Makers of volumetric glassware still find and mark the fill line of each vessel by eye.
We need a two-station adjusting machine that doses the nominal volume, finds the water level itself and marks the glass there.

1. Quantity and cost: five machines a year, at a factory cost below €50,000 each.
2. Builder: a small special-machine workshop with two fitters. There is no money for moulds, dies or patterns.
3. Vessels: flasks of 10 to 2,000 ml and measuring cylinders of 50 to 2,000 ml, up to 500 mm tall and 3.5 kg filled. Feet are 20 to 130 mm across. Flask necks are 7 to 30 mm inside, with rims up to 20 mm across on the smallest. Cylinders are 22 to 80 mm inside.
4. Dose: within ISO 1042 class A, which is ±0.025 ml at 10 ml and ±0.6 ml at 2,000 ml. The water temperature must be shown.
5. Pace: 2,000 ml dosed within 70 s. With both stations emptied, both are ready again within 60 s.
6. Mark: a line right round the glass, removable at one station and permanent at the other, with a pressing force settable from 1 to 3 N.
7. Room: floor space 2.0 x 1.6 m, ceiling 2.8 m, complete mass below 300 kg.
8. Operator: one person, mostly seated, serves both stations and reaches into them every cycle. The worktop is 700 to 800 mm high. Each station has a stop button. No vertical movement over the vessel may press with more than 200 N.
9. Supplies: a 230 V, 10 A socket and compressed air at 6 bar. There is no plumbed water or drain. Deionised water is kept in a 20-litre canister, 225 x 330 mm and about 400 mm high.
10. Checking: sample doses up to 100 ml are weighed beside the machine on a 0.1 mg balance, 200 x 270 mm, undisturbed by the machine's movements.

# The design

**What the glass asks for**

Two vessels set the limits. The 2,000 ml cylinder sets height, stroke and flow. The 10 ml flask sets resolution, and its 7 mm neck sets the size of whatever brings the water in.

**Moving the optics, not the water**

Camera and vessel must move relative to each other. Lifting the vessel would let the optics stand still, but it would move 3.5 kg of glass and water and stir the surface being measured. So the vessel stays in a chuck on the worktop, and camera, backlight, marker and filling lance travel together. The lance tip stays 18 mm above the optical axis.

A second slide lowers a centring cone into the neck. Two columns per station would leave both slides free, at the cost of another column and rail. I use one column with two carriages on one rail. The price is a fixed order: the cone slide is always on top, and an inductive sensor watches the gap.

Each carriage travels 585 mm. The lance hangs from an arm above the cone slide, and the extreme case sets the mast's height. With the camera slide at its lowest and the cone slide at its highest, the arm clears the upper carriage by 7 mm. The lance with its tip is therefore 794 mm long. It is steadied by the cone stem's 6.5 mm bore around its 6 mm tube. For flasks up to 50 ml a fine tip, 3.5 mm across, replaces the jet tip.

**Driving the slides gently**

Each slide has a 10 x 5 ball screw and a 100 W servo motor under the worktop, away from water. The motor could give 2π x 0.32 Nm / 5 mm = 400 N before losses. The camera slide weighs about 3.5 kg, or 34 N, so the drive is set to stop at 140 N. Pressing steadily down, that is about 174 N, without the blow of a moving slide. Ball screws run back under load, so these motors have brakes.

A 140 N stop at the cone, 200 mm from the screw, puts 28 Nm on the carriage's single guide block. It splits into 15 and 23 Nm about the block's two cross axes, together about two thirds of the usual static rating for size 15.

The cone itself is sprung. Two springs of about 0.17 N/mm press with 5 N, rising to 14 N over the 27 mm lift.

**Holding and turning 20 to 130 mm feet**

A hand-turned spiral ring moves three jaws by 24 mm. Four places for the rubber buffers on each jaw extend this to feet of 19 to 135 mm. The chuck uses the same servo motor through a 3:1 belt, giving 0.9 Nm. Marking with 3 N at a 43 mm radius takes at most 0.13 Nm.

The acetal cone fits necks of 10 to 33 mm. A wide cone takes 32 to 88 mm, and a cup holds the smallest flasks by rims of 10 to 21 mm.

On 250 and 500 ml cylinders whose top mark is less than about 53 mm below the rim, the grinder's motor would meet the wide cone. The motor stands 17 mm outside the glass, so at least 16 + 17 = 33 mm from the axis, and the wide cone reaches 45 mm. The grinding station therefore has a third cone, 60 mm across, for 32 to 58 mm. It passes the motor by 3 mm.

**Marking with 1 to 3 N**

A low-friction air slide of 6 mm bore gives 1 N at 0.35 bar and 3 N at 1.05 bar, set by a precision regulator. One station carries a pen, the other a diamond wheel. At 3 N and a friction of 0.3, the 56 mm wheel takes 0.025 Nm of its motor's 0.03 Nm.

**Dosing two litres and ten millilitres**

One piston of 100 mm bore serves the whole range. A 63 mm bore would resolve better but need a 642 mm stroke. The 100 mm bore needs 255 mm and has 256 mm between its switches, or 2,010 ml. One motor turn moves the piston 1 mm, or 7.85 ml, so 0.01 ml is 167 encoder counts.

Putting the drive under the cylinder would avoid side load. But the 732 mm drive and 343 mm cylinder would stack to 1,075 mm, against 878 mm side by side, and the cylinder head would stand at 1,810 mm, above the 1,716 mm posts of the rear frame. The drive therefore stands beside the cylinder and lifts the rod by a steel crosshead. The crosshead can press with up to 1.6 kN, eight times what is allowed over the vessels, so a fixed cover of 2 mm sheet shuts the bay in which it moves.

At 35 ml/s the water leaves the 2 mm jet at 11 m/s, which alone takes 0.6 bar. The whole line is estimated at 1.1 bar. A relief valve opens at 1.8 bar, or 1.41 kN on the piston, and the drive stops at 1.6 kN. Motor and gear can give 4.0 kN before losses. At 1.6 kN the 116 mm offset puts 186 Nm on two guide blocks 69 mm apart, or 2.7 kN each. The glass sees 0.18 MPa x 50 / 4 = 2.3 MPa.

**Water from above**

Refilling at 10 mm/s draws 79 ml/s through the inlet valve, which costs (0.283 / 0.54)² = 0.27 bar. A canister on the floor would be easy to change but would cost another 0.2 bar of suction. It stands on a tower instead, at 2,057 mm.

The full canister's middle is 2.2 m up and only 175 mm behind the tower's front feet, so two links tie the tower to the bench. The balance stand has its own feet and no link.

**Making five a year**

Frames are sawn slotted profile, drilled or tapped in jigs. Ten columns a year use under 10 m of section, which cannot pay for an extrusion die, so each is milled from bar. The dosing drive's channel is stock 80 x 80 x 8 tube with a milled slot. In the main, plates are laser-cut, blocks milled and round parts turned.

One carriage design serves both slides: turned over, it takes the other screw. Worktops are 5 mm aluminium, about 7.8 kg together; steel would weigh about 23 kg. Piston, cylinder head, lances and pipes are 316 stainless.

**Cables, assembly and service**

Each station has two energy chains: one for camera, light and marker, one for the gap sensor. The cabinet sits behind the knee panels. Each station's button box lies in front of the worktop's edge, facing up. On the rear panel its stop button would be about 370 mm behind the edge, past the slides. Start ends 4 mm below the worktop, so that a forearm on the edge is less likely to press it. Either stop button takes the torque off all eight drives, closes the brakes and cuts the grinder's supply.

The fitters build columns and dosing units aside, then mount them; the dosing motors, and then the crosshead covers, follow once their units are in place. Slide and chuck belts are tensioned from below. With the crosshead's cover off, a dosing motor drops 13 mm off its screw and leaves through a window in the channel, with the unit in place.

**Check against the brief**

1. Cost: not shown; parts and hours must be added up before release. One motor type on six axes, one column per station, stock sections and the lack of moulds and dies serve it.
2. Builder: met; no moulds, dies or patterns.
3. Vessels: met for feet, necks and height; about 570 mm goes in under the raised wide cone. Filled weight: met, 34 N on spindle bearings that take over 500 N. With the third cone, 250 and 500 ml cylinders get their permanent mark too.
4. Dose: to be tested. At 10 ml the tolerance is only 3.2 µm of piston travel, and the crosshead yields an estimated 0.03 mm per kN. The bore's ±0.02 mm alone shifts 2,000 ml by 0.8 ml, so every dosing cylinder must be calibrated by weighing. If 10 ml still strays, it needs a narrower cylinder. Temperature display: met, by a probe in the supply header.
5. Pace: 57 s per dose and 51 s to refill both, one after the other, by calculation; to be tested. Cylinder pressure while filling is estimated at 0.45 bar absolute, so air may come out of the water; if it does, the inlet line must be widened. The closed outlet and bleed valves must hold against reverse pressure.
6. Mark: force range met by calculation; line quality to be tested.
7. Room: met, at 1.81 x 1.42 m and about 2.52 m high. Mass is estimated at 237 kg, to be weighed. The screens and pump still to come must fit within both limits.
8. Operator: worktop met at 735 mm; pressing force about 174 N when steady, by calculation; the blow at 100 mm/s must be worked out and tested, and the speed cut if the peak passes 200 N. Stop buttons: met, one at each station's front edge, with start and reset. Safe reaching-in is missed: slides, lances and grinding wheel have no guards. Before release each station needs an interlocked screen, walled off from its neighbour, that halts that station alone but lets its cylinder go on refilling. How the screen opens, and how the one safety circuit is split between the stations, has to be worked out. The crossheads, which press with up to 1.6 kN, run behind fixed covers; a risk assessment must confirm all this. The drive covers leave 569 mm of knee height at the stations. Tall operators' knees stand over 600 mm high in shoes, so sitting is missed for them until motors and covers make room.
9. Supplies: met for the machine itself, whose two power supplies give 1,200 W, from a socket good for 2,300 W; waste water goes into a bin. The balance's plug-in supply needs an outlet of its own, still to be asked of the buyer. Safe handling of the water is missed: a full canister has to be lifted above 2 m. Before release it needs a pump that fills it in place from the floor and stops when it is full. The pump, its level switch and a place for the canister on the floor have to be worked out. The valve bodies, bleed fittings and lance unions are brass, which deionised water attacks slowly; stainless ones must replace them.
10. Checking: met for room, on a 380 x 347 mm shelf, and separate footing; whether 0.1 mg stays steady over the shared floor has to be tested. Glass taller than about 200 mm does not fit under the balance's shield, so samples go into small vessels.

One more test remains: at 100 mm/s the slide screws turn at 1,200 rpm over 945 mm between bearings, and may whirl. Pinned at both ends, a core of about 8 mm would do so near 1,100 rpm; the two bearings at each screw's foot raise that. If the test shows whirling, the slides must slow to 70 mm/s or get thicker screws.

Needed before release and not in the model yet: the interlocked screens, the canister pump, the stainless fittings and the knee room.

design.py (build123d, millimetres) builds the pieces and their assembly, and ends with product, the parts list, where each made piece names the folder of its shop programs. Part 1 of 7:

FILE: design.py
"""Two-station adjusting machine for volumetric glassware, with its canister tower and balance stand."""

import functools
import math
from collections import defaultdict
from contextlib import contextmanager

from build123d import *


UP, DOWN, LEFT, RIGHT, FRONT, BACK = (0, 0, 1), (0, 0, -1), (-1, 0, 0), (1, 0, 0), (0, -1, 0), (0, 1, 0)
CUT = Mode.SUBTRACT


def polar(radius, angle):
    return radius * math.cos(math.radians(angle)), radius * math.sin(math.radians(angle))


def grid(xs, ys):
    return [(x, y) for x in xs for y in ys]


def both(size):
    return -size, size


# ---------------------------------------------------------------- Sizes: threads
PITCH = {3: 0.5, 4: 0.7, 5: 0.8, 6: 1, 8: 1.25}
CLEARANCE = {3: 3.4, 4: 4.5, 5: 5.5, 6: 6.6, 8: 9}
COUNTERBORE = {3: 6.2, 4: 8, 5: 9.5, 6: 11, 8: 15}
KEY = {3: 2.5, 4: 3, 5: 4, 6: 5, 8: 6}
CAP_HEAD = {3: 5.5, 4: 7, 5: 8.5, 6: 10, 8: 13}
BUTTON_HEAD = {3: 5.7, 4: 7.6, 5: 9.5, 6: 10.5, 8: 14}
SUNK_HEAD = 2.24  # ISO 10642: head diameter over thread diameter
G18, G18_PITCH = 9.73, 0.907  # ISO 228 G1/8 water ports
LEAD_IN, BEARING_PRESS, BEARING_PLAY = 0.4, 0.015, 0.01  # fixed bearings' seats are bored N7, floating ones' H7
WAVE_WASHER = 1  # fitted height; it lets a floating bearing move 0.5 either way
DOWEL, DOWEL_LENGTH, DOWEL_FIT = 4, 12, 0.02
EDGE_BREAK = 0.4  # chamfer round both faces of plates that can't be tumbled, cut before coating

# ---------------------------------------------------------------- Sizes: slotted profiles
BAR, SMALL_BAR = 40, 20
SLOT_8 = [(4.1, 0), (4.1, 4.5), (10, 4.5), (10, 7.2), (5, 12.2)]  # half a slot 8: across, deep
SLOT_5 = [(2.6, 0), (2.6, 1.8), (5.6, 1.8), (5.6, 3.2), (2.6, 6.2)]  # half a slot 5
LIP = SLOT_8[1][1]
KEY_HOLE = 7  # lets a key reach the screw head in the opposite slot
CORE_THREAD, SMALL_CORE_THREAD = 23, 14
SMALL_SLOT = SLOT_5[-1][1]
FASTENER, FASTENER_OFF, FASTENER_GAP = 28, 13.7, 1.5  # a fastening sleeve: length, from the core, from the rail's end

# ---------------------------------------------------------------- Sizes: bench
MODULE, BENCH_LENGTH = 420, 1340
FRAME_X = (20, MODULE + 20, BENCH_LENGTH - 20)  # middles of the three side frames
SHORT_RAIL, LONG_RAIL = MODULE - BAR, BENCH_LENGTH - MODULE - 2 * BAR
RUNNER_Y, RUNNER_LENGTH, RUNNER_Z = 40, 580, 90
RUNNER_TOP = RUNNER_Z + BAR / 2
FOOT_Y, FOOT_PLATE, FOOT_SCREW, FOOT_COUNTERBORE = (80, 580), 16, 20, 7
POST_FRONT, POST_TOP = 405, 1716
RAIL_Y, RAIL_BACK = POST_FRONT + BAR / 2, POST_FRONT + BAR
LOW_Z, DESK_Z, PANEL_Z, MID_Z, TOP_Z = 170, 710, 963, 1457, 1696  # middles of the rear rails
DESK_UNDER, WORKTOP = DESK_Z + BAR / 2, 5
DESK = DESK_UNDER + WORKTOP
UPRIGHT_X = 830
STUB, HINGE_HEIGHT, HINGE_BASE, LEG = 45, 25, 5, 510
KNEE_Z, ANKLE_Z = DESK_UNDER - STUB - HINGE_HEIGHT, RUNNER_TOP + HINGE_HEIGHT
RAKE = math.degrees(math.acos((KNEE_Z - ANKLE_Z) / (LEG + 2 * HINGE_HEIGHT)))
ANKLE_Y = BAR / 2 + (KNEE_Z - ANKLE_Z) * math.tan(math.radians(RAKE))
PANEL, PANEL_BITE, PANEL_SEAM = 8, 12, 833
PANEL_BOTTOM, PANEL_HEIGHT = LOW_Z + BAR / 2 - PANEL_BITE, DESK_Z - LOW_Z - BAR + 2 * PANEL_BITE
CABLE_HOLE, CABLE_HOLE_Z = 36, 655
CABLE_HOLE_X = (260, 520, 1240, 399)  # the last one is for both button boxes
POWER_WAYS, SIGNAL_WAYS = [polar(10, a) for a in (90, 210, 330)], [polar(13, a) for a in (30, 150)]  # through the grommets in these holes
DUCT_HEIGHT, DUCT_SCREW, DUCT_OUTLET_X = 92, 60, 1087.5
LEFT_TOP_SCREWS = [(20, 60), (20, 370), (60, 20), (395, 20)]
MAIN_TOP_SCREWS = [(20, 60), (20, 370), (60, 20), (460, 20), (860, 20), (900, 60), (900, 290)]
COVER_X, COVER_WIDTH, COVER_SHEET, COVER_BEND = 212.5, 335, 1.5, 2
COVER_PATH = [(6, 689.25), (40, 689.25), (138, 570), (420.25, 570), (420.25, 545)]  # middle of the sheet: y, z
COVER_SCREWS, COVER_REAR_SCREW_Z, COVER_CHEEK_TOP = both(130), 553, (684, DESK_UNDER - 2)
MOUSE_ARM_X, MOUSE_ARM, MOUSE_SHELF = 1258, 178, (182, 205, 5)
MOUSE_SCREWS = [(10, -30), (10, -150)]
SWITCH_X, SWITCH_BOX, SWITCH_SHEET, SWITCH_BEND = 1200, (88, 76, 125), 5, 7
SWITCH_KNEE, SWITCH_DROP, SWITCH_SCREWS, SWITCH_BOLTS = 52, 168, (68, 138), grid((-36, 0, 36), (BAR / 2,))
COMPUTER_AT, COMPUTER_TURN, COMPUTER_TILT, COMPUTER = (1160, 100), -28.5, 16, (474, 18, 280)
COMPUTER_LIFT = 70
CABLE_PLATE_Y, CABLE_PLATE_Z, CABLE_PLATE_SCREWS = (440, 505), (530, 812), grid((465,), (545, 802))
CABLE_PLATE_HOLES = grid((495,), (560, 590, 620))
POST_PLATE_X, POST_PLATE_Z, POST_PLATE_SCREWS, POST_SHEET = (-5, 38), (1385, 1470), grid(FRAME_X[:1], (1405, 1450)), 3
CONE_STORE_Z = (1070, 1170, 1250, 1300, 1360)  # on the right post's outer face

# ---------------------------------------------------------------- Sizes: rear panels and cabinet
REAR_PANEL_X, REAR_PANEL_WIDTH, REAR_PANEL = 42, 305, 3
REAR_PANEL_SCREWS = grid((230, 320), (MID_Z,)) + grid((80, 320), (PANEL_Z,))
BUTTON_BOX_AT, BUTTON_BOX, BUTTON_PITCH = (210, -48, 664), (190, 56, 80), 45  # in front of the worktop's edge, facing up
BUTTON_SCREWS, BUTTON_BRACKET_SCREWS = grid(both(75), (0,)), grid(both(60), (DESK_Z,))
BUTTON_SHEET, BUTTON_PATH = 3, [(-1.5, 725), (-1.5, 662.5), (-90, 662.5)]  # middle of the bracket's sheet: y, z
AIR_UNIT_AT, AIR_PITCH = (95, 1135), 40
REGULATOR_AT, AIR_VALVE_AT = (285, 1200), (275, 1075)
DEVICE_SCREWS = {AIR_UNIT_AT: (0, 80), REGULATOR_AT: (-12, 12), AIR_VALVE_AT: (-12, 12)}
PANEL_CABLE_HOLES, PANEL_GROMMET, DESK_GROMMET = [(52, 1135), (325, 1075)], 14, 20
CABINET_AT, CABINET, CABINET_WALL, CABINET_BOSS = (880, (LOW_Z + DESK_Z) / 2), (600, 600, 170), 1.2, 8
CABINET_SCREWS = grid(both(250), both((DESK_Z - LOW_Z) / 2))
CABINET_LID_SCREWS = grid(both(288), both(288))
MOUNTING_PLATE, DIN_ROWS, DIN_LENGTH, DIN_SCREWS = (550, 570, 5), (170, -10, -180), 500, both(240)
ENTRY_Y, ENTRY_Z, ENTRY, ENTRY_HOLES = 245, 110, 80, [(x, y) for y in range(28, -29, -14) for x in range(-28, 29, 14)]
ENTRY_FRAME, ENTRY_SEAL, ENTRY_SCREWS, ENTRY_BUSH = (102, 14), (84, 12), grid(both(45), both(45)), 8  # size and thickness
ENTRY_CABLES = [(8, 8, 8, 3, 3, 3.5, 4, 4, 7, 3, 8, 8, 8, 3, 3, 3.5, 4, 4, 4, 7, 3, 4), (9, 3, 5, 5, 5, 9, 3, 5, 5, 5, 8, 5, 5)]  # left and right, hole by hole
INLET_AT, INLET = (-250, 110), (28, 48)
EARTH_AT, CASE_EARTH_AT, LID_EARTH_AT, FRAME_EARTH_X, EARTH_BOSS = (-180, -250), (-287, -130), (-110, -270), 500, 10
DRIVER_BOARD, DRIVER_BOARD_AT, DRIVER_BOARD_HOLES = (110, 60), (0, 68), grid((-50, 0, 50), both(25))
AIR_INLET_X = 300
BOARD = 1.6

# ---------------------------------------------------------------- Sizes: column (origin on its axis)
COLUMN_AT, COLUMN, COLUMN_LENGTH = (108, 245), (44, 56), 945
COLUMN_BACK, COLUMN_SIDE, FOOT_BLOCK, TOP_BLOCK = 7, 4, 28, 25
COLUMN_FLOOR = -COLUMN[0] / 2 + COLUMN_BACK
COLUMN_STEP, COLUMN_POCKET = -1, 34  # behind this step the walls are thick enough for screws and dowels
COLUMN_PORTS, COLUMN_DOWELS = grid((-10,), both(21.5)), grid((-17.5,), both(21.5))
BACK_GROOVE, SENSOR_GROOVE, COLUMN_CORNER = (6, 2), (4, 2), 2  # grooves: width, depth
COLUMN_COVER, COVER_LAP = (40, 5), 14  # flat bar; it laps both end blocks
COLUMN_FOOT_SCREWS = grid((-15,), both(9))
SCREW_X, SCREW_Y, SCREW_LEAD = 12, 12, 5
SCREW_AXES = grid((SCREW_X,), both(SCREW_Y))
GUIDE_HEIGHT, GUIDE_BLOCK, GUIDE_HOLES = 16, 60, grid(both(12.5), both(12.5))  # size 15 ball rail
RAIL_PITCH, RAIL_GRIP = 40, 5.5  # MGN15
RAIL_SEAT, GUIDE_SEAT = (15.1, 1), (32.1, 1.5)  # width and depth of the grooves that locate a rail and a guide block
CARRIAGE, FLANGE_X, FLANGE_Y = 100, (23, 33), 32
CARRIAGE_X = COLUMN_FLOOR + GUIDE_HEIGHT
EDGE_SCREWS, FACE_SCREWS = grid((28,), both(40)), grid(both(26), both(10))
BUMPER, BUMPER_HEIGHT, STOP_POST, STOP_AT = 10, 15, 50, (5, 1.5)
TOP_STOP_POST = 65  # stops the centring slide under the camera slide's top arm, however low that stands
SLIDE_END = BUMPER_HEIGHT + CARRIAGE / 2
SLIDE_LOW, SLIDE_HIGH = DESK + FOOT_BLOCK + STOP_POST + SLIDE_END, DESK + FOOT_BLOCK + COLUMN_LENGTH - TOP_STOP_POST - SLIDE_END  # the carriages on their buffers
SLIDE_GAP, SLIDE_OVERRUN = CARRIAGE + BUMPER_HEIGHT, 8  # the switches open this far before the buffers; marks lie 25 to 585 over the jaws
COLUMN_RAIL = 800
COLUMN_RAIL_Z = (SLIDE_LOW + SLIDE_HIGH - COLUMN_RAIL) / 2
CAMERA_Z, CENTRING_Z = (1030, 1100), 1216
BRACE_X, BRACE, BRACE_SCREWS = COLUMN_AT[0] - COLUMN[0] / 2 - SMALL_BAR / 2, 183, grid((-13,), both(10))
SENSOR_GROOVE_X, SWITCH_GLAND_AT = -4, (112, 200)
LIMIT_SWITCH, LIMIT_SETTING, MAGNET = 40, 3, (6, 3)  # a switch can be set 3 either way
MAGNET_Z = both(30)  # in the gusset and in the lock plate
LIMIT_REACH, DOSING_LIMIT_REACH = 15, 8  # a switch opens this far before its magnet comes level with it
LIMIT_Z = (SLIDE_LOW + SLIDE_OVERRUN + MAGNET_Z[0] - LIMIT_REACH, SLIDE_HIGH - SLIDE_OVERRUN + MAGNET_Z[1] + LIMIT_REACH)

# ---------------------------------------------------------------- Sizes: belt drives
BELT_PITCH, BELT_WIDTH, BELT_Z, SMALL_TEETH, LARGE_TEETH = 3, 9, 722, 18, 54  # HTD 3M
MOTOR_PLATE_Z, MOTOR_PLATE, MOTOR_SCREW = 705, 6, 23  # 40 mm servo flange: pilot 30, two M4 on 46
MOTOR_SLIDE, MOTOR_SLIDE_SCREWS, BELT_TAKE_UP = 5, grid((0,), both(27)), 2
SLIDE_BELT_SPAN, SLIDE_BELT_ANGLE, CHUCK_BELT_SPAN, CHUCK_BELT_ANGLE = 63, 20, 94.4, 70
MOTOR_PLATE_AT, MOTOR_PLATE_SIZE, MOTOR_POSTS = (222, 228), (160, 184), grid(both(70), both(82))

# ---------------------------------------------------------------- Sizes: chuck (origin on its axis, on the worktop)
VESSEL_AT = (230, 90)
HOUSING_D, HOUSING_HEIGHT, HOUSING_SPIGOT, SPIGOT_DEPTH = 78, 23, 50, 4
HOUSING_SCREWS, HOUSING_COUNTERBORE = [polar(32, a) for a in (30, 150, 270)], 8
RING_Z, RING_D, RING, SCALLOPS, SCALLOP_D, SCALLOP_DEPTH = 29, 145, 10, 18, 22, 3
CHUCK_D, CHUCK_TOP, HUB_D, CHUCK_PLAY = 125, 67, 40, 0.2
CHUCK_SCREWS, CHUCK_COUNTERBORE = [polar(15, a) for a in (60, 180, 300)], 17
JAW_ANGLES, JAW_FOOT, JAW_RIB, JAW_SPAN, JAW_NOSE = (0, 120, 240), (18, 10), 10, (-5, 29), -15
JAW_TOP, JAW_HOLES = CHUCK_TOP + 0.5, (-10, 3, 17, 24)  # the buffers' four places grip feet from 19 to 135 across
SPIRAL_START, SPIRAL_LEAD, SPIRAL_WIDTH, SPIRAL_DEPTH = 26, 24, 5.2, 5
CHUCK_TURN, JAW_RADIUS, JAW_HOLE_USED = (108, 76), (27, 47.5), (2, 1)  # left and right station
GRIP_D, GRIP_HEIGHT = 13, 12

# ---------------------------------------------------------------- Sizes: camera slide (origin in the carriage's middle)
REACH = (VESSEL_AT[0] - COLUMN_AT[0], VESSEL_AT[1] - COLUMN_AT[1])
OPTICS_Z, GUSSET = -63, 8
MAST_AT, MAST_BOTTOM, MAST_TOP, MAST_BOLTS = (39, -FLANGE_Y - GUSSET - SMALL_BAR / 2), -120, 757, (-22, 20)
REAR_LINK, REAR_MAST_X, REAR_MAST_BOTTOM = 6, -6, -50  # rear mast and chain pass the brace with over 5 to spare
REAR_MAST_Y = FLANGE_Y + REAR_LINK + SMALL_BAR / 2
TOP_ARM_Y, TOP_ARM_Z, LANCE_PLATE_BOLTS = -160, MAST_TOP + SMALL_BAR / 2, (-148, -128)
TOP_TIE = MAST_AT[0] - REAR_MAST_X - SMALL_BAR
LANCE_PLATE, LANCE_TIP, LANCE_D, LANCE_BORE = 10, -45, 6, 4
TIP, TIP_THREAD, TIP_RELIEF, TIP_BORE, TIP_THROAT = 19, 6, (4, 1.5), 2.5, 5.5  # the tips screw into the lance, M5
JET, FINE_JET, FINE_NECK = (2, 3), (0.8, 1.2), 3.5  # bore and outside at the end
LANCE_SOCKET, HOSE_SOCKET, HOSE = -8, 6, 8  # the floors of the fitting's sockets over the lance plate; the hose is 8 x 6
LANCE = MAST_TOP + LANCE_SOCKET - LANCE_TIP - TIP
BEAM, BEAM_Z = 190, MAST_BOTTOM + SMALL_BAR
FLAG_TOP, FLAG_BOLTS = 82, (60, 72)
CHAIN_RADIUS, CHAIN_WIDTH, CHAIN_HEIGHT, CHAIN_LINK, CHAIN_FOOT = 75, 21, 20, 28, 4
CHAIN_Y, CHAIN_START, CHAIN_END_Z = REAR_MAST_Y + SMALL_BAR / 2 + CHAIN_HEIGHT / 2, 55, MID_Z + 18
CAMERA_CHAIN, CENTRING_CHAIN = 996, 884  # both straight runs together
CENTRING_CHAIN_Y, CENTRING_CHAIN_BOLTS = CHAIN_Y + 10, both(26)  # set back, clear of the camera slide's top arm
CHAIN_SIDE, CHAIN_BARS, CHAIN_PIVOT, CHAIN_SEAM = 2.5, (23, 14), 7, 0.6  # the cross bars' lengths, outside and inside the loop
CHAIN_BLOCK_GRIP = 21

# ---------------------------------------------------------------- Sizes: optics and marker (origin where the optical axis meets the vessel's)
CAMERA_X, CAMERA_BODY, LENS_END = (-149, -127), 42, -80
CAMERA_SCREWS, CAMERA_SLOT, CAMERA_ARM_Y = grid((-133.5,), both(8)), (-172, -160), (45, 55)
CAMERA_ARM_SCREWS, CAMERA_ARM_Z = grid((-178,), (-14, 6)), (-22, 14)
GUSSET_FACE = -FLANGE_Y - GUSSET - REACH[1]
LIGHT_X, LIGHT_Z = MAST_AT[0] + SMALL_BAR / 2 + BEAM - REACH[0], 10
LIGHT, LIGHT_DEPTH, LIGHT_WINDOW, LIGHT_PANE, LIGHT_BACK = 145, 14, 100, 112, 4
LIGHT_SCREWS, LIGHT_BOARD, LIGHT_BOARD_HOLES = grid(both(63), both(63)), 104, grid((0,), both(47))
LIGHT_EDGE, LIGHT_STEP, LIGHT_TABS = 3, (106, 1), (7, 13, 58)  # the window's step: width, depth; the tabs: height, from, to
LIGHT_CABLE_HOLE = (46, -30)
STAGE_X, STAGE_Z, STAGE_SCREWS, STAGE_POST = -50, (43, 99), (53, 88), 6
HANGER_X, HANGER_SCREWS = (-36, -30), grid((103,), (60, 78))
FEED_Z, FEED_SCREWS, TABLE_X, TABLE_SCREWS, FEED_RANGE = 29, (70, 105), (-14, -9), (77, 95), (-20, 30)
FEED_BODY, FEED_BLOCK = (60, 150), (90, 110)  # its stroke reaches glass from 4 to 94 across
PEN_TIP, PEN_SET_SCREW, GRINDER_Y, GRINDER_FOOT, GRINDER_SCREWS, WHEEL_D = 23, 87, 50, (8, 14), both(8), 56

# ---------------------------------------------------------------- Sizes: centring head (origin on the vessel's axis, level with its carriage)
ARM_X, ARM_FRONT, NOSE_PLATE = -60, -18, 6
LID_Z, LID_SCREWS, NOSE_SCREWS = (-28, -16), grid((0,), both(9)), (-23, -13)
GUIDE_BOTTOM, ROD_X, ROD_D, ROD_LENGTH = -90, 18, 6, 100
BUSH_D, BUSH, ROD_CLIP = 10, 10, 0.7  # a bush at each end guides a rod over 62
ROD_SEAT, SPRING_SEAT = GUIDE_BOTTOM + BUSH, LID_Z[0] - BUSH
YOKE_Z, CONE_TOP, CONE_D, CONE_LENGTH, CONE_SCREW_Z = (-125, -117), -140, 34, 27, -5
WIDE_CONE, NECK_CUP, NECK_CUP_FLOOR = (30, 90, 43), (22, 26, 20), 12  # the change parts: tip or mouth, outside, length
MIDDLE_CONE_D = 60  # the wide cone's form, turned down to pass the grinder's motor
SENSOR_AT, SENSOR_FACE, SENSOR_HOLDER_BOLTS = (-80, 80), -30, (51, 63)
LOCK_PLATE, LOCK_KNOB_X = 7, 2

# ---------------------------------------------------------------- Sizes: dosing unit (origin on the cylinder's axis, on the floor)
DOSING_AT = [(925, 330), (1170, 330)]
BACK_PLATE_Y, DOSING_WIDTH, DOSING_FRONT = (63, 75), 150, -75
SEAT_Z, HEAD_Z, GLASS_D, BORE = (1270, 1290), (1582, 1613), 108, 100
GLASS_SEAT, GLASS_GAP, SEAL_DEPTH, SEAL_WIDTH = 3.3, 0.3, 1.7, 3.2  # the glass floats between two O-rings, each squeezed 20%
GLASS_LEAD_IN = (0.6, 2.2)  # width and length of the bevel that squeezes the piston's O-ring in
TIE_RODS, PLATE_SCREWS = grid(both(55), both(55)), both(35)
WALL_SCREWS = grid((-68, -30), (PANEL_Z,)) + grid(both(68), (MID_Z,))  # a driver reaches the lower pair beside the crosshead
PORTS, VALVE_TURNS = [(-27, 15), (0, 0), (30, -2)], (-90, 0, 0)  # inlet, bleed, outlet
ROOF_D, ROOF_ANGLE = 98, 10  # the roof rises to the bleed port
PISTON_Z, PISTON, PISTON_RECESS, DOSING_RANGE = 1292, 30, 10, (-2, 257)
DRIVE_AT, CHANNEL, CHANNEL_WALL, CHANNEL_SLOT = (116, 20), 80, 8, 46  # stock square tube about the screw
CHANNEL_X, CHANNEL_PAD_WIDTH, CHANNEL_PAD = both(CHANNEL / 2), 44, 33  # the milled pad inside
CHANNEL_FLOOR = CHANNEL_PAD + RAIL_SEAT[1]
END_BLOCK, END_BLOCK_Y, DRIVE_TOP, FRONT_PLATE, END_SCREWS = 20, 43, 1467, 6, both(24)
CHANNEL_Z, CHANNEL_LENGTH = DESK + END_BLOCK, DRIVE_TOP - DESK - 2 * END_BLOCK
CHANNEL_PORTS, CHANNEL_DOWELS, FOOT_STEP = grid(both(33.5), both(35.5)), grid((0,), both(36)), 5
DRIVE_BLOCK_Z, GEAR_FLANGE, THRUST_TOP = 880, 12, 61  # the gear's face; the tops of its flange and of the fixed bearings over it
BEARING_CAP, CAP_SPIGOT, CAP_NIP, CAP_RECESS = 6, 2, 0.5, 1  # the spigot bears on the rings, and the flange stays clear of the block
DRIVE_BLOCK, CAP_TOP = THRUST_TOP + CAP_SPIGOT - CAP_NIP, THRUST_TOP + CAP_SPIGOT + BEARING_CAP
GEAR, GEAR_MOTOR_LENGTH, MOTOR_DROP = 58, 130, 13  # the motor comes off the screw's journal by this drop, and out through the window
MOTOR_WINDOW = (CHANNEL - 2 * CHANNEL_WALL, DRIVE_BLOCK_Z + GEAR_FLANGE - CHANNEL_Z, 6.5)  # at the slot's foot: width, height, corners
DRIVE_BLOCK_HALF, DRIVE_BLOCK_SCREWS, GEAR_FLANGE_SCREWS = 31, grid(both(12), (22, 52)), grid(both(12), (GEAR_FLANGE / 2,))
GEAR_FLANGE_DOWELS, BEARING_CAP_SCREWS = grid((0,), both(26)), grid(both(12), both(21))
GEAR_SCREWS = [polar(26, a) for a in (45, 135, 225, 315)]  # 60 mm planetary gear: pilot 40, four M5 on 52
CROSSHEAD_Z, CROSSHEAD_SCREWS = (956, 988), grid(both(12), both(19))  # its foot; the arm stops 25 under the cylinder seat, clear of a finger
CROSSHEAD_KEEL, CROSSHEAD_BACK, CROSSHEAD_GRIP, RING_POCKET = -8, 70, 17, (34, 16)  # from the foot's underside: the arm's bottom and the upright's top
CROSSHEAD_WEB, CROSSHEAD_FACE, CROSSHEAD_RIB = (-22, -13.5), -26, -35  # the web along y; the faces of upright and rib along x
CROSSHEAD_BOLTS, CROSSHEAD_MAGNET, MAGNET_PROUD = grid(both(17.5), (62,)), (19, 22), 2  # in the upright
ROD_PLAY, ROD_WASHER = 10.5, (19, 10)  # the washer's bore, and what is left over it
SLOT_COVER, SLOT_COVER_SCREWS, SLOT_COVER_Z = (35, 5), both(8), DRIVE_BLOCK_Z + 24  # flat bar: it leaves a gap of 11 for the crosshead's web
SLOT_COVER_Y = (CHANNEL_SLOT - SLOT_COVER[0]) / 2
CROSSHEAD_COVER, CROSSHEAD_COVER_Z = 2, (DESK + 20, SEAT_Z[0] - 2)
CROSSHEAD_COVER_PATH = [(92, -30), (-39, -30), (-39, 62), (-60, 62)]  # middle of the sheet, from the front plate round to the back plate
CROSSHEAD_COVER_FACES, CROSSHEAD_COVER_SCREWS = (-31, 61), [grid((x,), (800, 1240)) for x in (84, -51)]  # on the front plate and on the back plate
NUT_BLOCK, NUT_BLOCK_GUIDES, DOSING_NUT, STOP_RING = 138, both(34.5), 45, (20, 32, 22)  # the ring: bore, outside, length
NUT_BLOCK_Z, DOSING_RAIL = CROSSHEAD_Z[1] + NUT_BLOCK / 2, 420
DOSING_RAIL_Z = NUT_BLOCK_Z + (sum(DOSING_RANGE) - DOSING_RAIL) / 2
DOSING_CABLE_AT, CHANNEL_GROOVE_Y, DOSING_OVERRUN = (45, -10), 26.5, 1.5  # the switches open this far before the stop rings
DOSING_LIMIT_Z = [CROSSHEAD_Z[0] + CROSSHEAD_MAGNET[1] + end - early for end, early in zip(DOSING_RANGE, both(DOSING_OVERRUN - DOSING_LIMIT_REACH))]
VALVE_Z, VALVE, UNION, SOCKET = 1655, 44, 23, 10
HEADER_Z, PIPE_Z, PIPE, PIPE_BEND, TEE = 1740, 1751, 8, 16, 22
RISER_X, PIPE_Y, PIPE_END_X, PIPE_END_Z, PIPE_CLAMP_X = 1090, (410, 440), (214, 663), 1791, (282, 736, 1066)
HOSE_NIPPLE, PROBE_SHEATH = 13, (3, 85)  # the sheath reaches along the header, past the riser
THERMOMETER_AT, THERMOMETER_TURN = (1290, 350), -35
FEED_COUPLING_AT, FEED_COUPLING_WAY, FEED_COUPLING = (326, 699, 1907), (0.3, -0.5, -0.8), 40

# ---------------------------------------------------------------- Sizes: balance stand and tower
STAND_X, STAND_Y, STAND_BOTTOM = (-370, -30), (50, 490), 85
STAND_LOW_Z, STAND_MID_Z, STAND_UPPER_Z, STAND_TOP_Z = 105, 450, 723, 965
STAND_PILLAR_Y, STAND_UPPER_FRONT, STAND_SHELF = 150, 122, 4
STAND_WIDTH = STAND_X[1] - STAND_X[0] + BAR
STAND_SHELF_SCREWS, STAND_TOP_SCREWS = grid(both(170), (430,)), grid(both(170), (160, 440))  # the pillars clamp the lower shelf's front
BIN_AT, BIN_HEIGHT, BIN_PANEL = (-205, 230), 390, (66, 6)  # its sunk panels: from the sides, deep
BIN_WAY_OUT = [(-30, 0), (0, 380), (-5, 25), (-8, 19), (-350, 0)]  # out at the stand's back, and round the tower's runner
FUNNEL_AT, FUNNEL_HOLE, BALANCE_AT, BALANCE_TURN = (-198, 200), 180, (-190, 205), 5
TOWER_X, TOWER_Y, TOWER_BOTTOM, TOWER_TOP = (-22, 406), (780, 1190), 190, 2456
OUTRIGGER, TOWER_LOW_Z, TOWER_SHELF_Z = 94, 230, 2015
TOWER_LEG_BOTTOM, TOWER_LEG_X = 62, (TOWER_X[0] - OUTRIGGER + 10, TOWER_X[1] + OUTRIGGER - 10)
TOWER_LINK_X, TOWER_LINK_Y = FRAME_X[:2], POST_FRONT + 2 * BAR  # alone, with a full canister, the tower would tip at 7 degrees
TOWER_BOARD, TOWER_BOARD_SCREWS = 22, grid(both(165), both(205))
CANISTER_AT, CANISTER, CANISTER_NECK = (245, 955), (225, 330, 345), 140


# ================================================================ Features, used inside BuildPart
AXES = {"x": (Plane.YZ, 1), "y": (Plane.XZ, -1), "z": (Plane.XY, 1)}


def outline(corners, plane=Plane.XY):
    """A sketch through corners (a, b), or (a, b, radius) where it is rounded."""
    with BuildSketch(plane) as sketch:
        Polygon(*[c[:2] for c in corners], align=None)
        for radius in sorted({c[2] for c in corners if len(c) > 2 and c[2]}):
            marked = [Vector(c[:2]) for c in corners if c[2:] == (radius,)]
            fillet([v for v in sketch.vertices() if any((Vector(v) - m).length < 1e-4 for m in marked)], radius)
    return sketch.sketch


def rect(a0, a1, b0, b1, radius=0):
    return [(a0, b0, radius), (a1, b0, radius), (a1, b1, radius), (a0, b1, radius)]


def centred(a, b, radius=0):
    return rect(-a / 2, a / 2, -b / 2, b / 2, radius)


def mirrored(half):
    return half + [(c[0], -c[1], *c[2:]) for c in half[::-1]]


def hexagon(across_flats):
    return [polar(across_flats / math.sqrt(3), 60 * k) for k in range(6)]


def prism(corners, axis, start, end, mode=Mode.ADD):
    """An outline extruded along an axis. Across x it is drawn in (y, z), across y in (x, z)."""
    plane, sense = AXES[axis]
    extrude(outline(corners, plane.offset(sense * start)), end - start, dir=plane.z_dir * sense, mode=mode)


def block(x0, x1, y0, y1, z0, z1, mode=Mode.ADD):
    with Locations((x0, y0, z0)):
        Box(x1 - x0, y1 - y0, z1 - z0, align=Align.MIN, mode=mode)


def spot(axis, level, point):
    a, b = point
    return {"x": (level, a, b), "y": (a, level, b), "z": (a, b, level)}[axis]


def facing(way, level, points):
    """Planes at points of the face that looks toward way."""
    axis = "xyz"[[abs(w) for w in way].index(1)]
    return [Plane(spot(axis, level, p), z_dir=way) for p in points]


def drum(d, axis, start, end, points=((0, 0),), mode=Mode.ADD):
    with Locations(*facing({"x": RIGHT, "y": BACK, "z": UP}[axis], (start + end) / 2, points)):
        Cylinder(d / 2, abs(end - start), mode=mode)


def turned(profile, mode=Mode.ADD):
    """A profile of (radius, z) corners, revolved about z."""
    revolve(outline(profile, Plane.XZ), Axis.Z, mode=mode)


def slot(width, start, end, axis, bottom, top):
    plane, sense = AXES[axis]
    with BuildSketch(plane.offset(sense * bottom)) as sketch:
        SlotCenterPoint((Vector(start) + Vector(end)) / 2, end, width)
    extrude(sketch.sketch, top - bottom, dir=plane.z_dir * sense, mode=CUT)


def holes(d, way, level, points, depth):
    with Locations(*facing(way, level, points)):
        Cylinder(d / 2, depth, align=(Align.CENTER, Align.CENTER, Align.MAX), mode=CUT)


def funnel(d, rim, way, level, points):
    with Locations(*facing(way, level, points)):
        Cone(d / 2, rim / 2, (rim - d) / 2, align=(Align.CENTER, Align.CENTER, Align.MAX), mode=CUT)


def seat(d, way, level, points, depth):
    """A bored seat with its lead-in."""
    holes(d, way, level, points, depth)
    funnel(d, d + 2 * LEAD_IN, way, level, points)


def tapped(size, way, level, points, depth, blind=True):
    holes(size, way, level, points, depth)
    if blind:
        holes(size - PITCH[size], way, level, points, depth + 3 * PITCH[size])


def cleared(size, way, level, points, depth, counterbore=0):
    holes(CLEARANCE[size], way, level, points, depth)
    if counterbore:
        holes(COUNTERBORE[size], way, level, points, counterbore)


def sunk(size, way, level, points, depth):
    holes(CLEARANCE[size], way, level, points, depth)
    funnel(CLEARANCE[size], SUNK_HEAD * size, way, level, points)


def magnet_pocket(way, level, point):
    holes(MAGNET[0] + 0.1, way, level, [point], MAGNET[1])


def bearing_seat(code, way, level, points, count=1):
    _, _, outside, width = BEARINGS[code]
    seat(outside - BEARING_PRESS, way, level, points, count * width)


def floating_seat(code, way, level, points, gap=0):
    """The outer ring slides in it, against a wave washer."""
    _, _, outside, width = BEARINGS[code]
    seat(outside + BEARING_PLAY, way, level, points, gap + width + WAVE_WASHER)


def dowel_holes(way, level, points, tight=False):
    seat(DOWEL + (-DOWEL_FIT if tight else DOWEL_FIT), way, level, points, DOWEL_LENGTH / 2 + 2)


def folded(path, thickness, radius):
    """The outline of a bent strip whose middle follows path."""
    points, sides = [Vector(p) for p in path], ([], [])
    for k, point in enumerate(points):
        before = (point - points[k - 1] if k else points[1] - point).normalized()
        after = (points[k + 1] - point).normalized() if k < len(points) - 1 else before
        middle = (before + after).normalized()
        out, turn = Vector(-middle.Y, middle.X) * (thickness / 2 / middle.dot(before)), before.cross(after).Z
        for side, sense in zip(sides, (1, -1)):
            corner = point + out * sense
            side.append((corner.X, corner.Y, 0 if abs(turn) < 1e-6 else radius if turn * sense > 0 else radius + thickness))
    return sides[0] + sides[1][::-1]


# ================================================================ The parts list
PIECES = {}
PROFILE, ALUMINIUM, SHEET = "aluminium 6063-T6", "aluminium 6061-T6", "aluminium 5052-H32"
STAINLESS, WETTED, LAMINATE = "stainless steel 303", "stainless steel 316", "phenolic laminate"
BLACK, GREY, WHITE = "black plastic", "#c3c8c3 plastic", "#f2f2ee plastic"


def listed(entry):
    def enter(function):
        key = function.__name__.removeprefix("make_")
        PIECES[key.replace("_", " ").capitalize()] = entry if "bought" in entry else {"folder": key, **entry}
        return functools.cache(function)
    return enter


def made(material, finish="anodised aluminium", **more):
    return listed({"material": material, "finish": finish, **more})


def bought(name, finish, grams, material="steel", **more):
    return listed({"bought": name, "finish": finish, "material": material, "grams": grams, **more})


def standard(name, **more):
    return listed({"bought": name, **more})


def threads(d, way, level, points, length, male=False, pitch=None):
    """Threads of a bought piece, which run from a face into it, or (male) out of it."""
    run = Vector(way) * (length if male else -length)
    return [{"male": male, "d": d, "pitch": pitch or PITCH[d], "from": list(p.origin), "to": list(p.origin + run)} for p in facing(way, level, points)]


CENTRE = [(0, 0)]


# ================================================================ Standard parts
def shank(d, length):
    return [(d / 2, 0.1 * d - length), (0.38 * d, -length), (0, -length)]


@functools.cache
def make_cap_screw(d, length):
    head = CAP_HEAD[d] / 2
    with BuildPart() as screw:
        turned([(0, d), (head - 0.08 * d, d), (head, 0.9 * d), (head, 0), (d / 2, 0), *shank(d, length)])
        prism(hexagon(KEY[d]), "z", 0.45 * d, d, CUT)
    return screw.part


@functools.cache
def make_button_screw(d, length):
    head = BUTTON_HEAD[d] / 2
    with BuildPart() as screw:
        turned([(0, 0.55 * d), (0.38 * d, 0.55 * d), (0.75 * head, 0.36 * d), (head, 0.08 * d), (head, 0), (d / 2, 0), *shank(d, length)])
        prism(hexagon(0.625 * d), "z", 0.2 * d, d, CUT)
    return screw.part


@functools.cache
def make_sunk_screw(d, length):
    with BuildPart() as screw:
        turned([(0, 0), (SUNK_HEAD * d / 2, 0), (d / 2, -(SUNK_HEAD - 1) * d / 2), *shank(d, length)])
        prism(hexagon(0.625 * d), "z", -0.44 * d, 0, CUT)
    return screw.part


@functools.cache
def make_set_screw(d, length):
    with BuildPart() as screw:
        turned([(0, 0), (d / 2, 0), *shank(d, length)])
        prism(hexagon(d / 2), "z", -0.4 * length, 0, CUT)
    return screw.part


def nut(d, across_flats, height):
    with BuildPart() as part:
        prism(hexagon(across_flats), "z", 0, height)
        drum(d, "z", 0, height, mode=CUT)
    return part.part


def sleeve(bore, outside, height):
    with BuildPart() as part:
        turned(rect(bore / 2, outside / 2, 0, height))
    return part.part


def o_ring(bore, cord):
    with BuildPart() as ring:
        Torus((bore + cord) / 2, cord / 2)
    return ring.part


BEARINGS = {"688": (8, 10.6, 16, 5), "6800": (10, 12.9, 19, 5), "6001": (12, 17.1, 28, 8), "6804": (20, 23.8, 32, 7), "7001": (12, 17.1, 28, 8)}
THRUST_BEARING = {"bought": "angular contact ball bearing 7001, 12x28x8, sealed, one of a preloaded back-to-back pair", "finish": "steel", "material": "steel"}


def raceway(race, width, play=0):
    radius, low, high = race / 2 + play, width / 2 - 1 + play, width / 2 + 1 - play
    return [(radius, 0), (radius, low), (radius - 0.6, low), (radius - 0.6, high), (radius, high), (radius, width)]


@functools.cache
def make_inner_ring(code):
    bore, race, _, width = BEARINGS[code]
    with BuildPart() as ring:
        turned([(bore / 2, 0), *raceway(race, width), (bore / 2, width)])
    return ring.part


@functools.cache
def make_outer_ring(code):
    _, race, outside, width = BEARINGS[code]
    with BuildPart() as ring:
        turned([(outside / 2, width), *raceway(race, width, 0.05)[::-1], (outside / 2, 0)])
    return ring.part


@standard("ISO4032 M4")
def make_hex_nut():
    return nut(4, 7, 3.2)


# Lock nuts are set to no play. They, and the set screws of pulleys, couplings and wheel, go in with thread-locking adhesive.
@standard("ISO4035 M8x1")
def make_small_lock_nut():
    return nut(8, 13, 4)


@standard("ISO4035 M12x1")
def make_lock_nut():
    return nut(12, 18, 6)


def dowel_pin(d, length):
    with BuildPart() as pin:
        drum(d, "z", 0, length)
        chamfer(pin.edges().filter_by(GeomType.CIRCLE), 0.1 * d)
    return pin.part


@standard("ISO2338 5x12")
def make_jaw_pin():
    return dowel_pin(5, 12)


@standard("ISO2338 4x12")
def make_dowel():
    return dowel_pin(DOWEL, DOWEL_LENGTH)


@standard("ISO7089 M8")
def make_rod_washer():
    return sleeve(8.4, 16, 1.6)


@standard("DIN6799 4")
def make_rod_clip():
    with BuildPart() as clip:
        add(sleeve(4, 9, ROD_CLIP))
        block(0, 5, -1.6, 1.6, 0, ROD_CLIP, CUT)
    return clip.part


@bought("wave spring washer for a 688 bearing, 12.2 x 15.8, free height 1.6", "steel", 0.2, "spring steel", flexible=True)
def make_small_wave_washer():
    return sleeve(12.2, 15.8, WAVE_WASHER)


@bought("wave spring washer for a 6001 bearing, 22 x 27.5, free height 2", "steel", 0.5, "spring steel", flexible=True)
def make_wave_washer():
    return sleeve(22, 27.5, WAVE_WASHER)


@standard("MAGNET 6x3")
def make_magnet():
    with BuildPart() as disc:
        drum(MAGNET[0], "z", 0, MAGNET[1])
        chamfer(disc.edges().filter_by(GeomType.CIRCLE), 0.15)
    return disc.part


@standard("ROD M8x24")
def make_piston_stud():
    with BuildPart() as stud:
        drum(8, "z", -24, 0)
    return stud.part


@standard("ORING 36x2")
def make_drag_ring():
    return o_ring(36, 2)


@standard("ORING 94x3", material="rubber EPDM", finish="#8aa4c8 rubber")
def make_piston_seal():
    return o_ring(94, 3)


@standard("ORING 100x2.5", material="rubber EPDM")
def make_glass_seal():
    """Stretched 1% over its groove's inner wall, where it stays."""
    return o_ring(100, 2.5)


@bought("hammer nut slot 8 M5", "zinc steel", 4, threads=threads(5, UP, -1.5, CENTRE, 7))
def make_hammer_nut():
    with BuildPart() as part:
        drum(17, "z", -LIP - 4, -LIP)
        block(-3.9, 3.9, -9, 9, -9, 0, Mode.INTERSECT)
        drum(7.6, "z", -LIP, -1.5)
        drum(5, "z", -9, 0, mode=CUT)
    return part.part


def t_nut(size):
    with BuildPart() as part:
        prism([(-9, -LIP), (9, -LIP), (9, -7.5), (5.5, -11), (-5.5, -11), (-9, -7.5)], "x", -9, 9)
        drum(size, "z", -12, 0, mode=CUT)
    return part.part


@bought("T-slot nut slot 8 M8", "zinc steel", 11, threads=threads(8, UP, -LIP, CENTRE, 6.5))
def make_slot_nut():
    return t_nut(8)


@bought("T-slot nut slot 8 M6", "zinc steel", 12, threads=threads(6, UP, -LIP, CENTRE, 6.5))
def make_fastener_nut():
    return t_nut(6)


@bought("self-cutting sleeve of an automatic fastening set, slot 8", "zinc steel", 17, threads=threads(12, DOWN, FASTENER, CENTRE, FASTENER, True, -1.5))
def make_fastener_sleeve():
    return sleeve(6.2, 12, FASTENER)


@bought("socket screw M6x40 with 8 mm head", "zinc steel", 10, threads=threads(6, DOWN, -20, CENTRE, 20, True))
def make_fastener_screw():
    with BuildPart() as screw:
        turned([(0, 6), (4, 6), (4, 0), (3, 0), *shank(6, 40)])
        prism(hexagon(KEY[6]), "z", 2, 6, CUT)
    return screw.part


@bought("cable gland M12x1.5, nickel-plated, with an insert for two twin leads", "nickel", 9, "brass", threads=threads(12, DOWN, 0, CENTRE, 5, True, 1.5))
def make_gland():
    with BuildPart() as part:
        prism(hexagon(14), "z", 0, 3)
        turned([(3.2, -5), (6, -5), (6, 5), (6.8, 5), (6.8, 10), (4.5, 13), (3.2, 13)])
        drum(6.4, "z", 0, 3, mode=CUT)
    return part.part


def grommet(hole, bore, sheet):
    r = hole / 2
    with BuildPart() as part:
        turned([(bore / 2, 1.5), (r + 2, 1.5), (r + 2, 0), (r, 0), (r, -sheet), (r + 0.5, -sheet), (r - 0.5, -sheet - 2), (bore / 2, -sheet - 2)])
    return part.part


@bought("grommet for a 14 mm hole in 3 mm sheet", "black rubber", 1, "rubber EPDM")
def make_panel_grommet():
    return grommet(PANEL_GROMMET, 11.5, REAR_PANEL)


@bought("split grommet for five cables, for a 36 mm hole in 8 mm board", "black rubber", 9, "rubber EPDM")
def make_knee_grommet():
    with BuildPart() as part:
        add(grommet(CABLE_HOLE, 0, PANEL))
        holes(9.5, UP, 2, POWER_WAYS, 2 * PANEL)
        holes(3.5, UP, 2, SIGNAL_WAYS, 2 * PANEL)
    return part.part


@bought("grommet for a 20 mm hole in 5 mm plate", "black rubber", 2, "rubber EPDM")
def make_desk_grommet():
    return grommet(DESK_GROMMET, 16, WORKTOP)


# ================================================================ Slotted profiles
def slotted(columns, rows, size, groove, corner):
    """The outline of a profile of columns x rows cells, with one slot in each outer side of a cell."""
    corners = []
    for side, (cells, deep) in enumerate([(columns, rows), (rows, columns)] * 2):
        run = [(-cells * size / 2, -deep * size / 2, corner)]
        for k in range(cells):
            middle = (k - (cells - 1) / 2) * size
            run += [(middle + sense * a, b - deep * size / 2, 0) for sense in (-1, 1) for a, b in groove[::-sense]]
        for _ in range(side):
            run = [(-b, a, r) for a, b, r in run]
        corners += run
    return corners


def corner_voids(half_x, half_y):
    return [rect(x - 3, x + 3, y - 3, y + 3, 2) for x, y in grid(both(half_x - 5), both(half_y - 5))]


# Outline, cores, thread of the cores, and further voids
SECTIONS = {
    "40x40": (slotted(1, 1, BAR, SLOT_8, 4), CENTRE, 8, corner_voids(20, 20)),
    "40x80": (slotted(1, 2, BAR, SLOT_8, 4), grid((0,), both(20)), 8, [*corner_voids(20, 40), [(-17, -7), (-12, -7), (-5, -13.5), (5, -13.5), (12, -7), (17, -7), (17, 7), (12, 7), (5, 13.5), (-5, 13.5), (-12, 7), (-17, 7)]]),
    "20x20": (slotted(1, 1, SMALL_BAR, SLOT_5, 2), CENTRE, 5, []),
    "20x40": (slotted(1, 2, SMALL_BAR, SLOT_5, 2), grid((0,), both(10)), 5, [rect(-8, 8, -2.6, 2.6, 1)]),
    "20x40 plain": (centred(20, 40, 3), CENTRE, 8, [rect(-7, 7, y - 5, y + 5, 2) for y in both(12)]),
    "20x40 twin": (centred(20, 40, 3), grid((0,), both(10)), 8, [rect(-7, 7, -3, 3, 2)]),
}
CORE = {8: 6.8, 5: 4.2}


@functools.cache
def section(name):
    corners, cores, size, voids = SECTIONS[name]
    faces = [outline(c) for c in (corners, *voids)]
    with BuildSketch() as sketch:
        add(faces[0])
        for void in faces[1:]:
            add(void, mode=CUT)
        with Locations(*cores):
            Circle(CORE[size] / 2, mode=CUT)
    return sketch.sketch

def profile(name, length, tap="", across_x=(), across_y=(), d=KEY_HOLE, more=(), start_depth=None, bolts=()):
    """A length of profile along z. tap: the ends ("start", "end") whose cores are tapped.
    across_x, across_y: cross holes, as z or as (offset, z); more: further (d, way, points).
    bolts: (size, way, points) of cap screws across a 20 mm profile, whose heads sink through the slot and bear on the core."""
    _, cores, size, _ = SECTIONS[name]
    depth = CORE_THREAD if size == 8 else SMALL_CORE_THREAD
    pairs = lambda places: [p if isinstance(p, tuple) else (0, p) for p in places]
    with BuildPart() as bar:
        extrude(section(name), length, dir=UP)
        if "start" in tap:
            tapped(size, DOWN, 0, cores, start_depth or depth, False)
        if "end" in tap:
            tapped(size, UP, length, cores, depth, False)
        for hole, way, places in [(d, RIGHT, across_x), (d, BACK, across_y), *more]:
            if places:
                holes(hole, way, BAR, pairs(places), 2 * BAR)
        for bolt, way, places in bolts:
            cleared(bolt, way, sum(way) * SMALL_BAR / 2, pairs(places), SMALL_BAR, SMALL_SLOT)
    return bar.part


def end_cap(name, thickness):
    corners, cores, size, _ = SECTIONS[name]
    x, y = (max(c[k] for c in corners) for k in (0, 1))
    with BuildPart() as cap:
        prism(rect(-x, x, -y, y, corners[0][2]), "z", 0, thickness)
        chamfer(cap.edges().group_by(Axis.Z)[-1], 1)
        drum(CORE[size] + 0.04, "z", -7, 0, cores)
    return cap.part


@bought("profile end cap 40x40", BLACK, 5, "PA6")
def make_end_cap():
    return end_cap("40x40", 4)


@bought("profile end cap 40x80", BLACK, 10, "PA6")
def make_post_cap():
    return end_cap("40x80", 4)


@bought("profile end cap 20x20", BLACK, 1, "PA6")
def make_small_cap():
    return end_cap("20x20", 3)


@bought("profile end cap 20x40, two pegs", BLACK, 3, "PA6")
def make_arm_cap():
    return end_cap("20x40 twin", 3)


@bought("profile end cap 20x40", BLACK, 3, "PA6")
def make_brace_cap():
    return end_cap("20x40 plain", 3)


# ================================================================ Bench
@made(PROFILE)
def make_runner():
    return profile("40x40", RUNNER_LENGTH, across_y=(RAIL_Y - RUNNER_Y, RAIL_Y + BAR - RUNNER_Y))


@made(PROFILE)
def make_post():
    return profile("40x80", POST_TOP - RUNNER_TOP, "start", [(-BAR / 2, z - RUNNER_TOP) for z in (LOW_Z, DESK_Z, PANEL_Z, MID_Z, TOP_Z)], [z - RUNNER_TOP for z in (LOW_Z, DESK_Z)])


@made(PROFILE)
def make_short_rail():
    return profile("40x40", SHORT_RAIL, "start")


@made(PROFILE)
def make_long_rail():
    return profile("40x40", LONG_RAIL, "start end")


@made(PROFILE)
def make_short_brace_rail():
    return profile("40x40", SHORT_RAIL, "start", [BRACE_X - BAR])


@made(PROFILE)
def make_long_brace_rail():
    """Above and below the upright; both have the same key holes."""
    return profile("40x40", LONG_RAIL, "start end", [BRACE_X - BAR], [UPRIGHT_X - MODULE - BAR])


@made(PROFILE)
def make_front_rail():
    return profile("40x40", LONG_RAIL, "start end", [MOUSE_ARM_X + x - MODULE - BAR for x in both(10)])


@made(PROFILE)
def make_upright():
    return profile("40x40", MID_Z - PANEL_Z - BAR, "start end")


@made(PROFILE)
def make_side_rail():
    return profile("40x40", POST_FRONT - BAR, "start end")


@made(PROFILE)
def make_corner_stub():
    return profile("40x40", STUB, "start", [STUB - BAR / 2], [STUB - BAR / 2], start_depth=18)


@made(PROFILE)
def make_raked_leg():
    return profile("40x40", LEG, "start end")


@made(PROFILE)
def make_brace():
    return profile("20x40 plain", BRACE, "end", [(z, COLUMN_AT[1] + y - POST_FRONT + BRACE) for y, z in BRACE_SCREWS], d=CLEARANCE[4])


@made(PROFILE)
def make_mouse_arm():
    return profile("20x40 twin", MOUSE_ARM, "end", [(x, MOUSE_ARM + y) for x, y in MOUSE_SCREWS], d=CLEARANCE[4])


def hinge_half(outside):
    with BuildPart() as half:
        prism([(-20, 0), (20, 0), (20, HINGE_BASE), (16, HINGE_HEIGHT), (-16, HINGE_HEIGHT), (-20, HINGE_BASE)], "x", -outside, outside)
        drum(32, "x", -outside, outside, [(0, HINGE_HEIGHT)])
        block(5 - outside, outside - 5, -20, 20, HINGE_BASE, 50, CUT)
        holes(8.4, UP, HINGE_BASE, CENTRE, HINGE_BASE)
    return half.part


@bought("profile hinge 40x40, outer half", "#c4c8cc paint", 75, "zinc", threads=threads(6, RIGHT, 20, [(0, HINGE_HEIGHT)], 5))
def make_outer_hinge():
    with BuildPart() as half:
        add(hinge_half(20))
        sunk(6, LEFT, -20, [(0, HINGE_HEIGHT)], 5)
        tapped(6, RIGHT, 20, [(0, HINGE_HEIGHT)], 5, False)
    return half.part


@bought("profile hinge 40x40, inner half", "#c4c8cc paint", 75, "zinc")
def make_inner_hinge():
    with BuildPart() as half:
        add(hinge_half(15))
        holes(6.1, LEFT, -15, [(0, HINGE_HEIGHT)], 30)
    return half.part


@made(ALUMINIUM, "black anodised")
def make_foot_plate():
    with BuildPart() as plate:
        prism(centred(BAR, 2 * BAR, 4), "z", -FOOT_PLATE, 0)
        cleared(8, DOWN, -FOOT_PLATE, grid((0,), both(FOOT_SCREW)), FOOT_PLATE, FOOT_COUNTERBORE)
        tapped(8, DOWN, -FOOT_PLATE, CENTRE, FOOT_PLATE, False)
    return plate.part


@bought("levelling foot D40 M8x60", BLACK, 12, "PA6")
def make_foot_pad():
    with BuildPart() as pad:
        turned([(0, 0), (19.5, 0), (19.5, 4), (10, 15), (5, 15), (5, 8), (0, 8)])
    return pad.part


@bought("levelling foot D40 M8x60", "zinc steel", 35, threads=threads(8, UP, 34, CENTRE, 46, True))
def make_foot_stem():
    with BuildPart() as stem:
        turned([(0, 8), (5, 8), (5, 18), (4, 18), (4, 79), (3, 80), (0, 80)])
        prism(hexagon(13), "z", 18, 23)
        prism(hexagon(13), "z", 26, 33)
    return stem.part


def knee_panel(left, right, screws_x):
    """Drawn from its own lower left corner; it lies in the slots of posts and rails."""
    with BuildPart() as panel:
        prism(rect(0, right - left, 0, PANEL_HEIGHT), "z", 0, PANEL)
        holes(CABLE_HOLE, UP, PANEL, [(x - left, CABLE_HOLE_Z - PANEL_BOTTOM) for x in CABLE_HOLE_X if left < x < right], PANEL)
        if screws_x:
            tapped(4, UP, PANEL, [(screws_x + x - left, COVER_REAR_SCREW_Z - PANEL_BOTTOM) for x in COVER_SCREWS], PANEL, False)
    return panel.part


KNEE_PANEL_X = (BAR - PANEL_BITE, MODULE + BAR - PANEL_BITE, PANEL_SEAM + 0.5)


@made(LAMINATE, GREY)
def make_left_knee_panel():
    return knee_panel(KNEE_PANEL_X[0], MODULE + PANEL_BITE, COVER_X)


@made(LAMINATE, GREY)
def make_middle_knee_panel():
    return knee_panel(KNEE_PANEL_X[1], PANEL_SEAM, MODULE + COVER_X)


@made(LAMINATE, GREY)
def make_right_knee_panel():
    return knee_panel(KNEE_PANEL_X[2], BENCH_LENGTH - BAR + PANEL_BITE, None)


@made(LAMINATE, "#dcdfdd plastic")
def make_side_panel():
    """Drawn from the post's front face and the runner's top; it lies in the slots of post, runner, rail and leg."""
    top, leg = DESK_Z - BAR / 2 - RUNNER_TOP + PANEL_BITE, Pos(ANKLE_Y - POST_FRONT, ANKLE_Z - RUNNER_TOP) * Rot(0, 0, RAKE)
    inside, clear, low, high = BAR / 2 - PANEL_BITE, BAR / 2 + 3, HINGE_HEIGHT + 7, HINGE_HEIGHT + LEG - 7
    edge = [(*tuple((leg * Pos(y, z)).position)[:2], r) for y, z, r in ((clear, high, 6.5), (inside, high, 0), (inside, low, 0), (clear, low, 6.5), (clear, 0, 6.5))]
    with BuildPart() as panel:
        prism([(PANEL_BITE, -PANEL_BITE), (PANEL_BITE, top), (edge[0][0], top), *edge, (edge[-1][0], -PANEL_BITE)], "z", 0, PANEL)
    return panel.part


def duct_screws(length):
    return [(BAR + x, RAIL_Y) for x in (DUCT_SCREW, length - DUCT_SCREW)]


def moved(points, by):
    return [(a + by[0], b + by[1], *radius) for a, b, *radius in points]


def station_holes():
    """What column, spindle and motor plate need of a worktop."""
    slot(19.8, *moved(SCREW_AXES, COLUMN_AT), "z", 0, WORKTOP)
    sunk(5, DOWN, 0, moved(COLUMN_FOOT_SCREWS, COLUMN_AT), WORKTOP)
    holes(HOUSING_SPIGOT + 0.4, UP, WORKTOP, [VESSEL_AT], WORKTOP)
    tapped(5, UP, WORKTOP, moved(HOUSING_SCREWS, VESSEL_AT), WORKTOP, False)
    sunk(5, UP, WORKTOP, moved(MOTOR_POSTS, MOTOR_PLATE_AT), WORKTOP)
    holes(12, UP, WORKTOP, [SWITCH_GLAND_AT], WORKTOP)


@made(SHEET, "#c2c5c3 paint")
def make_left_worktop():
    right, notch = MODULE - 0.3, BAR + 0.5
    with BuildPart() as top:
        prism([(0, 0, 8), (right, 0), (right, RAIL_BACK), (notch, RAIL_BACK), (notch, POST_FRONT - 0.5), (0, POST_FRONT - 0.5)], "z", 0, WORKTOP)
        sunk(5, UP, WORKTOP, LEFT_TOP_SCREWS, WORKTOP)
        cleared(5, UP, WORKTOP, duct_screws(SHORT_RAIL), WORKTOP)
        station_holes()
    return top.part


@made(SHEET, "#c2c5c3 paint")
def make_main_worktop():
    right, notch, back = BENCH_LENGTH - MODULE, BAR + 0.5, POST_FRONT - 0.5
    with BuildPart() as top:
        prism([(0.3, 0), (right, 0, 8), (right, back), (right - notch, back), (right - notch, RAIL_BACK), (notch, RAIL_BACK), (notch, back), (0.3, back)], "z", 0, WORKTOP)
        sunk(5, UP, WORKTOP, MAIN_TOP_SCREWS, WORKTOP)
        cleared(5, UP, WORKTOP, duct_screws(LONG_RAIL), WORKTOP)
        station_holes()
        holes(DESK_GROMMET, UP, WORKTOP, moved(DOSING_AT, (DOSING_CABLE_AT[0] - MODULE, DOSING_CABLE_AT[1])), WORKTOP)
    return top.part


def duct(length, outlet=0):
    with BuildPart() as part:
        prism([(-20, 0), (20, 0), (20, DUCT_HEIGHT - 2), (18.5, DUCT_HEIGHT - 2), (18.5, 2), (-16, 2), (-16, 18), (-18.5, 18), (-18.5, DUCT_HEIGHT - 2), (-20, DUCT_HEIGHT - 2), (-20, 15), (-17.5, 15), (-17.5, 10), (-20, 10)], "x", 0.5, length - 0.5)
        cleared(5, UP, 2, moved(duct_screws(length), (-BAR, -RAIL_Y)), 2)
        block(10, length - 10, 18, 20, 30, 70, CUT)  # cable window
        if outlet:
            block(outlet - 7, outlet + 7, -20, -18, 30, 70, CUT)
    return part.part


def duct_lid(length):
    with BuildPart() as part:
        prism([(-20, 0), (-18.5, 0), (-18.5, -5), (-17, -5), (-17, 0), (17, 0), (17, -5), (18.5, -5), (18.5, 0), (20, 0), (20, 2), (-20, 2)], "x", 0.5, length - 0.5)
    return part.part


@bought("installation duct 40x90 with lid, 379 long", "anodised aluminium", 330, "aluminium")
def make_short_duct():
    return duct(SHORT_RAIL)


@bought("installation duct 40x90 with lid, 379 long", "anodised aluminium", 90, "aluminium")
def make_short_duct_lid():
    return duct_lid(SHORT_RAIL)


@bought("installation duct 40x90 with lid, 839 long", "anodised aluminium", 730, "aluminium")
def make_long_duct():
    return duct(LONG_RAIL, DUCT_OUTLET_X - MODULE - BAR)


@bought("installation duct 40x90 with lid, 839 long", "anodised aluminium", 200, "aluminium")
def make_long_duct_lid():
    return duct_lid(LONG_RAIL)


COVER_FLOOR = COVER_PATH[2][1]
COVER_SIDE = moved(COVER_PATH, (0, -COVER_FLOOR))
COVER_FOLD = (COVER_PATH[2][0] + 6, COVER_PATH[3][0] - 7)  # where the cheeks hang on the floor
